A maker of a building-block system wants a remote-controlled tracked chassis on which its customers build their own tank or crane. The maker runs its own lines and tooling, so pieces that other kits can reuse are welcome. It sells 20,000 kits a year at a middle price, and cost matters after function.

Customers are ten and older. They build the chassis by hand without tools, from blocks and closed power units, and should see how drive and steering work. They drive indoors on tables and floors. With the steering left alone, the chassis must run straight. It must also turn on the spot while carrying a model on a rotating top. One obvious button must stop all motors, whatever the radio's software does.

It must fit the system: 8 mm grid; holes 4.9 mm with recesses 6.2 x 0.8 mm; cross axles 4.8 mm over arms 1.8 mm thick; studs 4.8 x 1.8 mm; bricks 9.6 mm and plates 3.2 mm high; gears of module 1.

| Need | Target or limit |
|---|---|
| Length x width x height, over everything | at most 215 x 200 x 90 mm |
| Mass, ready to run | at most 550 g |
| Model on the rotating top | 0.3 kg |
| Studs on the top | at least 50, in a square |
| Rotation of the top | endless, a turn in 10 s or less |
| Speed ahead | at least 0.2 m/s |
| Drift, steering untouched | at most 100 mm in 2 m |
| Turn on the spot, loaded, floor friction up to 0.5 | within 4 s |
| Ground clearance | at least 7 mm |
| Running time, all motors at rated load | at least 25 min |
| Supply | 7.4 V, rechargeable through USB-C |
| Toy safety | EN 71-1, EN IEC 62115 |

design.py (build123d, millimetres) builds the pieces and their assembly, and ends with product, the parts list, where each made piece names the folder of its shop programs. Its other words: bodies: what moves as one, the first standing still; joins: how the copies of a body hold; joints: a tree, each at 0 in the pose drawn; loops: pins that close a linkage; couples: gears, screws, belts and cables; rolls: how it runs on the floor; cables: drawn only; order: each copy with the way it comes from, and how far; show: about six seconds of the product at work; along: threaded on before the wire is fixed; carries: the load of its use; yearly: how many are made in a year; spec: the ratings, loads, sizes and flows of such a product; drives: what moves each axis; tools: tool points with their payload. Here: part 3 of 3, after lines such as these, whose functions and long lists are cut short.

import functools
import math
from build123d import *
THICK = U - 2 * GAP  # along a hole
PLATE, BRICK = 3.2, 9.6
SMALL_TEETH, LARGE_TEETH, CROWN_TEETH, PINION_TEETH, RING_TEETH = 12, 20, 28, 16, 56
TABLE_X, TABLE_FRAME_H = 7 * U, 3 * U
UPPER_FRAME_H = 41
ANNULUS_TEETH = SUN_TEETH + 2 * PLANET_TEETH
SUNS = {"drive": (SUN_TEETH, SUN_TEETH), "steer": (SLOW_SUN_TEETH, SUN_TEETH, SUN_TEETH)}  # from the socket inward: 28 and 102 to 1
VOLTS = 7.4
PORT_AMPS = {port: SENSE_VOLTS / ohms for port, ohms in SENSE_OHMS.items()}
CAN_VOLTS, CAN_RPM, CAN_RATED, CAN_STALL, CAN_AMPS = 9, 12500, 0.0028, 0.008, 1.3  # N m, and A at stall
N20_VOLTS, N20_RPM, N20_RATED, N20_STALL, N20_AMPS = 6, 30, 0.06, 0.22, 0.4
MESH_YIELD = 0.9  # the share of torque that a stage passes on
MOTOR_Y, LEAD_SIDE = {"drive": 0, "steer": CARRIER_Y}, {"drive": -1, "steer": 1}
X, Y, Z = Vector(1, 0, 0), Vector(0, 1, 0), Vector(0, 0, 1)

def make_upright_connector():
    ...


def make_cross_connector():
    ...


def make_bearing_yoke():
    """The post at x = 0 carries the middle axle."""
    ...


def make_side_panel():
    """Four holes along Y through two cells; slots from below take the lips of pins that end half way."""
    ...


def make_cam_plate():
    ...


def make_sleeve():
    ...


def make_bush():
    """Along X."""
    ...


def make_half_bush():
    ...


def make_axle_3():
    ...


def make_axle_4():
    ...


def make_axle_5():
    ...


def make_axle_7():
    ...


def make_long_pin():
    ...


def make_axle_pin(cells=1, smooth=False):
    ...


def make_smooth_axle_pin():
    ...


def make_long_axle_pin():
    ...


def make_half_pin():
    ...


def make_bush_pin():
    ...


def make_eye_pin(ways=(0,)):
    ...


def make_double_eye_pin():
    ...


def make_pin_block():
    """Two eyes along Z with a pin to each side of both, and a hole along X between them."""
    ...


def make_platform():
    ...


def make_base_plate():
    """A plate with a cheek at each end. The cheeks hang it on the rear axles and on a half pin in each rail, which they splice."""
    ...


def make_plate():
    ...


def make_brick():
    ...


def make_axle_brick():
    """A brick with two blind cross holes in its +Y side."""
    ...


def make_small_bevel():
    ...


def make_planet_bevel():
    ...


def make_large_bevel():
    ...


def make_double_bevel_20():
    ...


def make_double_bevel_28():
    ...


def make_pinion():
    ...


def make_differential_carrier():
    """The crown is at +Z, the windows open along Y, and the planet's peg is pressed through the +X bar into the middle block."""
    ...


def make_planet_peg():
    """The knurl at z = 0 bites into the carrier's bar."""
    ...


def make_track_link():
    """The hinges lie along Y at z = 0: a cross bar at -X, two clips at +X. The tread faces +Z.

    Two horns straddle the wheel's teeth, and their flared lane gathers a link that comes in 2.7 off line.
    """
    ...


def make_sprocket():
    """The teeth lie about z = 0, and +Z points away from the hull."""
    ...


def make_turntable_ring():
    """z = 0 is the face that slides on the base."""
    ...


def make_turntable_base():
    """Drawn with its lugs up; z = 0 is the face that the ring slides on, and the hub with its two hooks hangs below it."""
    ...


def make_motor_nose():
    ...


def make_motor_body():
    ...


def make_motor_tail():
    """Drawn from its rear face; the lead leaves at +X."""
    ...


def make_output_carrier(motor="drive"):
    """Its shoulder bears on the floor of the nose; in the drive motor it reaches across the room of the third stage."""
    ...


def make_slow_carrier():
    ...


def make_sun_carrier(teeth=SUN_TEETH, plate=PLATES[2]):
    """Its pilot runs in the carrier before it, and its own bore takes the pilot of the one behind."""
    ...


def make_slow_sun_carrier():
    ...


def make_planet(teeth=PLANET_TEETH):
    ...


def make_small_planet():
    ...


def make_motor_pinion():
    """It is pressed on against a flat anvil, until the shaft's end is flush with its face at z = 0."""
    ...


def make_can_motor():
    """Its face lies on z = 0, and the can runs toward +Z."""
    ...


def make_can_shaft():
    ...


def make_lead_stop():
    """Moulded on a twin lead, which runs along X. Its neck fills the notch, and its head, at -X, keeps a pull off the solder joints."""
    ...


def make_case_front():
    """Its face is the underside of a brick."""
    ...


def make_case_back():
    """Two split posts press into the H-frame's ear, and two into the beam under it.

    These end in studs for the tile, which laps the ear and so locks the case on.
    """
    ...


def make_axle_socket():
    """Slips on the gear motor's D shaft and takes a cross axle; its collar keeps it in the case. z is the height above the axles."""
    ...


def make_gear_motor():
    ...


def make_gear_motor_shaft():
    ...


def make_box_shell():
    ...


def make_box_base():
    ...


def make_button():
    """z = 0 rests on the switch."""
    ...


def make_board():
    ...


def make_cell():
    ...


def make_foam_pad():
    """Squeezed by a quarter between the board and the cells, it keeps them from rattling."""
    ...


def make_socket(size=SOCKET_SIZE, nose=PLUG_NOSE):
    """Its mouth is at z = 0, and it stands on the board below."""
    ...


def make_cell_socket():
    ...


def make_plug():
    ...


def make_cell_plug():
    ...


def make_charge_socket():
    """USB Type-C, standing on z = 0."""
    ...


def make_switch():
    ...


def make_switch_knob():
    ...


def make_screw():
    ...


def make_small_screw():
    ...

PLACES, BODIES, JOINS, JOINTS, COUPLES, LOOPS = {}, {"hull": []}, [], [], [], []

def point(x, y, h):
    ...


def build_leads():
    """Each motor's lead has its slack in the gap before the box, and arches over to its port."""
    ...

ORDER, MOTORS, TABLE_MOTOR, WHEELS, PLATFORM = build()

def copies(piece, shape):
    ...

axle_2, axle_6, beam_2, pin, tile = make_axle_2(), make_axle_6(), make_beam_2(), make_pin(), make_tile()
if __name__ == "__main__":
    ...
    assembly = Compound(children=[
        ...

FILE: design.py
        *copies("Beam 2", beam_2),  # Beam 2
        *copies("Black beam 2", beam_2),  # Black beam 2
        *copies("Side panel", make_side_panel()),  # Side panel
        *copies("Cam plate", make_cam_plate()),  # Cam plate
        *copies("Upright connector", make_upright_connector()),  # Upright connector
        *copies("Cross connector", make_cross_connector()),  # Cross connector
        *copies("Bearing yoke", make_bearing_yoke()),  # Bearing yoke
        *copies("Sleeve", make_sleeve()),  # Sleeve
        *copies("Bush", make_bush()),  # Bush
        *copies("Half bush", make_half_bush()),  # Half bush
        *copies("Blue axle 2", axle_2),  # Blue axle 2
        *copies("Red axle 2", axle_2),  # Red axle 2
        *copies("Axle 3", make_axle_3()),  # Axle 3
        *copies("Axle 4", make_axle_4()),  # Axle 4
        *copies("Axle 5", make_axle_5()),  # Axle 5
        *copies("Black axle 6", axle_6),  # Black axle 6
        *copies("Red axle 6", axle_6),  # Red axle 6
        *copies("Axle 7", make_axle_7()),  # Axle 7
        *copies("Pin", pin),  # Pin
        *copies("Blue pin", pin),  # Blue pin
        *copies("Long pin", make_long_pin()),  # Long pin
        *copies("Blue axle pin", make_axle_pin()),  # Blue axle pin
        *copies("Yellow axle pin", make_smooth_axle_pin()),  # Yellow axle pin
        *copies("Long axle pin", make_long_axle_pin()),  # Long axle pin
        *copies("Half pin", make_half_pin()),  # Half pin
        *copies("Bush pin", make_bush_pin()),  # Bush pin
        *copies("Eye pin", make_eye_pin()),  # Eye pin
        *copies("Double eye pin", make_double_eye_pin()),  # Double eye pin
        *copies("Pin block", make_pin_block()),  # Pin block
        *copies("Platform", make_platform()),  # Platform
        *copies("Base plate", make_base_plate()),  # Base plate
        *copies("Plate", make_plate()),  # Plate
        *copies("Brick", make_brick()),  # Brick
        *copies("Axle brick", make_axle_brick()),  # Axle brick
        *copies("Tile", tile),  # Tile
        *copies("Black tile", tile),  # Black tile
        *copies("Small bevel", make_small_bevel()),  # Small bevel
        *copies("Planet bevel", make_planet_bevel()),  # Planet bevel
        *copies("Large bevel", make_large_bevel()),  # Large bevel
        *copies("Double bevel 20", make_double_bevel_20()),  # Double bevel 20
        *copies("Double bevel 28", make_double_bevel_28()),  # Double bevel 28
        *copies("Differential carrier", make_differential_carrier()),  # Differential carrier
        *copies("Pinion", make_pinion()),  # Pinion
        *copies("Sprocket", make_sprocket()),  # Sprocket
        *copies("Track link", make_track_link()),  # Track link
        *copies("Turntable ring", make_turntable_ring()),  # Turntable ring
        *copies("Turntable base", make_turntable_base()),  # Turntable base
        *copies("Motor nose", make_motor_nose()),  # Motor nose
        *copies("Motor body", make_motor_body()),  # Motor body
        *copies("Motor tail", make_motor_tail()),  # Motor tail
        *copies("Output carrier", make_output_carrier()),  # Output carrier
        *copies("Slow carrier", make_slow_carrier()),  # Slow carrier
        *copies("Sun carrier", make_sun_carrier()),  # Sun carrier
        *copies("Slow sun carrier", make_slow_sun_carrier()),  # Slow sun carrier
        *copies("Planet", make_planet()),  # Planet
        *copies("Small planet", make_small_planet()),  # Small planet
        *copies("Motor pinion", make_motor_pinion()),  # Motor pinion
        *copies("Case front", make_case_front()),  # Case front
        *copies("Case back", make_case_back()),  # Case back
        *copies("Axle socket", make_axle_socket()),  # Axle socket
        *copies("Box shell", make_box_shell()),  # Box shell
        *copies("Box base", make_box_base()),  # Box base
        *copies("Button", make_button()),  # Button
        *copies("Board", make_board()),  # Board
        *copies("Foam pad", make_foam_pad()),  # Foam pad
        *copies("Can motor", make_can_motor()),  # Can motor
        *copies("Can shaft", make_can_shaft()),  # Can shaft
        *copies("Gear motor", make_gear_motor()),  # Gear motor
        *copies("Gear motor shaft", make_gear_motor_shaft()),  # Gear motor shaft
        *copies("Cell", make_cell()),  # Cell
        *copies("Socket", make_socket()),  # Socket
        *copies("Plug", make_plug()),  # Plug
        *copies("Cell socket", make_cell_socket()),  # Cell socket
        *copies("Cell plug", make_cell_plug()),  # Cell plug
        *copies("Charge socket", make_charge_socket()),  # Charge socket
        *copies("Switch", make_switch()),  # Switch
        *copies("Switch knob", make_switch_knob()),  # Switch knob
        *copies("Screw", make_screw()),  # Screw
        *copies("Small screw", make_small_screw()),  # Small screw
        *copies("Planet peg", make_planet_peg()),  # Planet peg
        *copies("Lead stop", make_lead_stop()),  # Lead stop
    ])

ABS, NYLON, ACETAL = "ABS", "PA6", "acetal (POM)"
BLACK, DARK, MID, STONE, LIGHT, WHITE = "#1b1b1d plastic", "#55595e plastic", "#77736f plastic", "#93938e plastic", "#a3a5a4 plastic", "white plastic"
YELLOW, RED, BLUE, ORANGE = "#d9b310 plastic", "#b5161c plastic", "#1560b8 plastic", "#f0a22e plastic"
MOULDINGS = {
    "Gearbox frame": ("gearbox_frame", ABS, BLACK),
    "H-frame": ("h_frame", ABS, LIGHT),
    "Upper frame": ("upper_frame", ABS, LIGHT),
    "Beam 15": ("beam_15", ABS, LIGHT),
    "Beam 11": ("beam_11", ABS, LIGHT),
    "Beam 9": ("beam_9", ABS, LIGHT),
    "Beam 5": ("beam_5", ABS, LIGHT),
    "Black beam 3": ("beam_3", ABS, BLACK),
    "Deck panel": ("deck_panel", ABS, LIGHT),
    "Stay panel": ("stay_panel", ABS, BLACK),
    "Beam 2": ("beam_2", ABS, LIGHT),
    "Black beam 2": ("beam_2", ABS, BLACK),
    "Side panel": ("side_panel", ABS, LIGHT),
    "Cam plate": ("cam_plate", ABS, BLACK),
    "Upright connector": ("upright_connector", ABS, LIGHT),
    "Cross connector": ("cross_connector", NYLON, BLACK),
    "Bearing yoke": ("bearing_yoke", NYLON, BLACK),
    "Sleeve": ("sleeve", ABS, LIGHT),
    "Bush": ("bush", ABS, BLACK),
    "Half bush": ("half_bush", ABS, YELLOW),
    "Blue axle 2": ("axle_2", ACETAL, BLUE),
    "Red axle 2": ("axle_2", ACETAL, RED),
    "Axle 3": ("axle_3", ACETAL, LIGHT),
    "Axle 4": ("axle_4", ACETAL, LIGHT),
    "Axle 5": ("axle_5", ACETAL, BLACK),
    "Black axle 6": ("axle_6", ACETAL, BLACK),
    "Red axle 6": ("axle_6", ACETAL, RED),
    "Axle 7": ("axle_7", ACETAL, DARK),
    "Pin": ("pin", ACETAL, BLACK),
    "Blue pin": ("pin", ACETAL, BLUE),
    "Long pin": ("long_pin", ACETAL, BLUE),
    "Blue axle pin": ("axle_pin", ACETAL, BLUE),
    "Yellow axle pin": ("smooth_axle_pin", ACETAL, YELLOW),
    "Long axle pin": ("long_axle_pin", ACETAL, YELLOW),
    "Half pin": ("half_pin", ACETAL, BLUE),
    "Bush pin": ("bush_pin", ACETAL, RED),
    "Eye pin": ("eye_pin", ACETAL, BLACK),
    "Double eye pin": ("double_eye_pin", ACETAL, LIGHT),
    "Pin block": ("pin_block", NYLON, LIGHT),
    "Platform": ("platform", ABS, STONE),
    "Base plate": ("base_plate", ABS, STONE),
    "Plate": ("plate", ABS, STONE),
    "Brick": ("brick", ABS, STONE),
    "Axle brick": ("axle_brick", ABS, STONE),
    "Tile": ("tile", ABS, STONE),
    "Black tile": ("tile", ABS, BLACK),
    "Small bevel": ("small_bevel", NYLON, YELLOW),
    "Planet bevel": ("planet_bevel", ACETAL, YELLOW),
    "Large bevel": ("large_bevel", ACETAL, YELLOW),
    "Double bevel 20": ("double_bevel_20", ACETAL, YELLOW),
    "Double bevel 28": ("double_bevel_28", NYLON, LIGHT),
    "Differential carrier": ("differential_carrier", NYLON, MID),
    "Pinion": ("pinion", NYLON, LIGHT),
    "Sprocket": ("sprocket", ABS, BLACK),
    "Track link": ("track_link", ACETAL, BLACK),
    "Turntable ring": ("turntable_ring", ACETAL, BLACK),
    "Turntable base": ("turntable_base", ABS, LIGHT),
    "Motor nose": ("motor_nose", NYLON, DARK),
    "Motor body": ("motor_body", NYLON, LIGHT),
    "Motor tail": ("motor_tail", NYLON, LIGHT),
    "Output carrier": ("output_carrier", ACETAL, ORANGE),
    "Slow carrier": ("slow_carrier", ACETAL, ORANGE),
    "Sun carrier": ("sun_carrier", NYLON, WHITE),
    "Slow sun carrier": ("slow_sun_carrier", NYLON, WHITE),
    "Planet": ("planet", ACETAL, WHITE),
    "Small planet": ("small_planet", ACETAL, WHITE),
    "Motor pinion": ("motor_pinion", NYLON, WHITE),
    "Case front": ("case_front", ABS, BLACK),
    "Case back": ("case_back", ABS, BLACK),
    "Axle socket": ("axle_socket", ACETAL, BLACK),
    "Box shell": ("box_shell", ABS, LIGHT),
    "Box base": ("box_base", ABS, DARK),
    "Button": ("button", ABS, ORANGE),
}
CAN_MOTOR = (f"small brushed DC motor 130, {CAN_VOLTS} V, {CAN_RPM} rpm, {CAN_STALL} N m and {CAN_AMPS} A at stall, knurled shaft, "
             "with suppression capacitor and PTC thermistor in its end cap")
GEAR_MOTOR = f"micro metal gear motor N20, {N20_VOLTS} V, {N20_RPM} rpm, {N20_AMPS} A at stall, with suppression capacitor and PTC thermistor on its end board"
CELL = "lithium pack of two pouch cells 552540 in series, 7.4 V, 0.55 Ah, 5 A, with protection board and thermistor"
SWITCH = "tactile switch 6 x 6 x 4.3, surface mount, 1.6 N"

TABLE_RATIO = RING_TEETH / PINION_TEETH


def large_drive(name):
    """What a large motor gives at its socket. Its peak is the stall, or the current limit of its port if that comes first."""
    ratio = math.prod(1 + ANNULUS_TEETH / sun for sun in SUNS[name])
    gain, stall = ratio * MESH_YIELD ** len(SUNS[name]), CAN_STALL * VOLTS / CAN_VOLTS
    rpm = CAN_RPM * VOLTS / CAN_VOLTS * (1 - CAN_RATED / stall) / ratio  # under the rated load: 0.25 m/s ahead, 0.16 m/s a track in a spin
    return {"joint": name, "by": MOTORS[name]["by"], "rated": round(CAN_RATED * gain, 3),
            "peak": round(min(stall, CAN_STALL * PORT_AMPS[name] / CAN_AMPS) * gain, 2), "speed": round(6 * rpm)}


product = {
    "name": "Tracked building-block chassis with double-differential steering",
    "yearly": 20000,

    "pieces": {
        **{name: {"folder": folder, "material": material, "finish": finish} for name, (folder, material, finish) in MOULDINGS.items()},
        "Board": {"folder": "board", "material": "FR4", "finish": "green"},
        "Foam pad": {"folder": "foam_pad", "material": "foam", "finish": "black rubber"},
        "Can motor": {"bought": CAN_MOTOR, "material": "steel", "finish": "zinc steel", "grams": 16.6},
        "Can shaft": {"bought": CAN_MOTOR, "material": "steel", "finish": "steel", "grams": 0.3},
        "Gear motor": {"bought": GEAR_MOTOR, "material": "steel", "finish": "zinc steel", "grams": 8.5},
        "Gear motor shaft": {"bought": GEAR_MOTOR, "material": "steel", "finish": "steel", "grams": 1.5},
        "Cell": {"bought": CELL, "material": "cell in aluminium foil", "finish": "aluminium", "grams": 24},
        "Socket": {"bought": "JST PH socket, 2 poles, top entry, 2 A", "material": "PA6", "finish": "white plastic", "grams": 0.2},
        "Plug": {"bought": "JST PH plug, 2 poles, 2 A, with a grip moulded on the motor's lead", "material": "PA6", "finish": LIGHT, "grams": 0.35},
        "Cell socket": {"bought": "JST XH socket, 3 poles, top entry, 3 A", "material": "PA6", "finish": "white plastic", "grams": 0.4},
        "Cell plug": {"bought": "JST XH plug, 3 poles, 3 A, on the pack's lead", "material": "PA6", "finish": "white plastic", "grams": 0.3},
        "Charge socket": {"bought": "USB Type-C socket, upright, 16 pins, 5 V", "material": "steel", "finish": "steel", "grams": 0.5},
        "Switch": {"bought": SWITCH, "material": "PA6", "finish": "black plastic", "grams": 0.25},
        "Switch knob": {"bought": SWITCH, "material": "acetal (POM)", "finish": "grey plastic", "grams": 0.03},
        "Planet peg": {"bought": "steel pin 3 x 10, straight knurl at one end", "material": "steel", "finish": "steel", "grams": 0.55},
        "Lead stop": {"bought": "strain relief, moulded on the motor's lead", "material": "PVC", "finish": "black plastic", "grams": 0.04},
        "Screw": {"bought": "TAPPING 2.2x6.5"},
        "Small screw": {"bought": "TAPPING 1.7x6"},
    },
    "bodies": BODIES,
    "joins": JOINS,  # the foam pad is self-adhesive
    "joints": JOINTS,
    "loops": LOOPS,
    "couples": COUPLES,
    "drives": [
        *[large_drive(name) for name in MOTOR_Y],
        {"joint": "turntable", "by": TABLE_MOTOR, "rated": round(N20_RATED * TABLE_RATIO * MESH_YIELD, 2),
         "peak": round(N20_STALL * PORT_AMPS["turntable"] / N20_AMPS * TABLE_RATIO * MESH_YIELD, 2), "speed": round(6 * N20_RPM / TABLE_RATIO)},
    ],
    "tools": [{"on": PLATFORM, "at": point(TABLE_X, 0, UPPER_FRAME_H + THICK / 2 + BRICK), "payload_kg": 0.3}],
    "rolls": {"along": -X, "wheels": [["near sprocket", WHEELS["near"][0]]], "driven_by": "near sprocket"},
    # Rails: the pack gives 7.4 V and 5 A through plug J1 and the 3 A fuse F1. Q1 ramps up the motor rail, 7.4 V and 2.9 A, and with it the
    #   regulator U1, 3.3 V and 0.25 A, which feeds the radio controller U2. USB socket J2, 5 V and 0.5 A, feeds the balancing charger U5.
    # Stop button: it toggles the latch U6, on its own regulator U7, and that alone works Q1. The controller can clear the latch but not hold it.
    # Drive motor: bridge U3, limit 1.33 A, port J3, twin lead. Steering motor: bridge U3, limit 0.67 A, port J4, twin lead.
    # Turntable motor, pulsed down to 6 V: bridge U4, limit 0.2 A, port J5, twin lead. Spare port J6: bridge U4, limit 0.67 A.
    "cables": build_leads(),
    "order": ORDER,
    "carries": [{"on": [PLATFORM], "newtons": 3}],
    "show": [
        {"move": {"drive": -600}, "seconds": 1.5},
        {"move": {"drive": -1200, "steer": 252}, "seconds": 1.5},
        {"move": {"turntable": 225}, "seconds": 2},
        {"move": {"drive": 0, "steer": 0, "turntable": 90}, "seconds": 2},
    ],
    "spec": {"size": [193, 180, 81], "grams": 500, "volts": VOLTS},
}
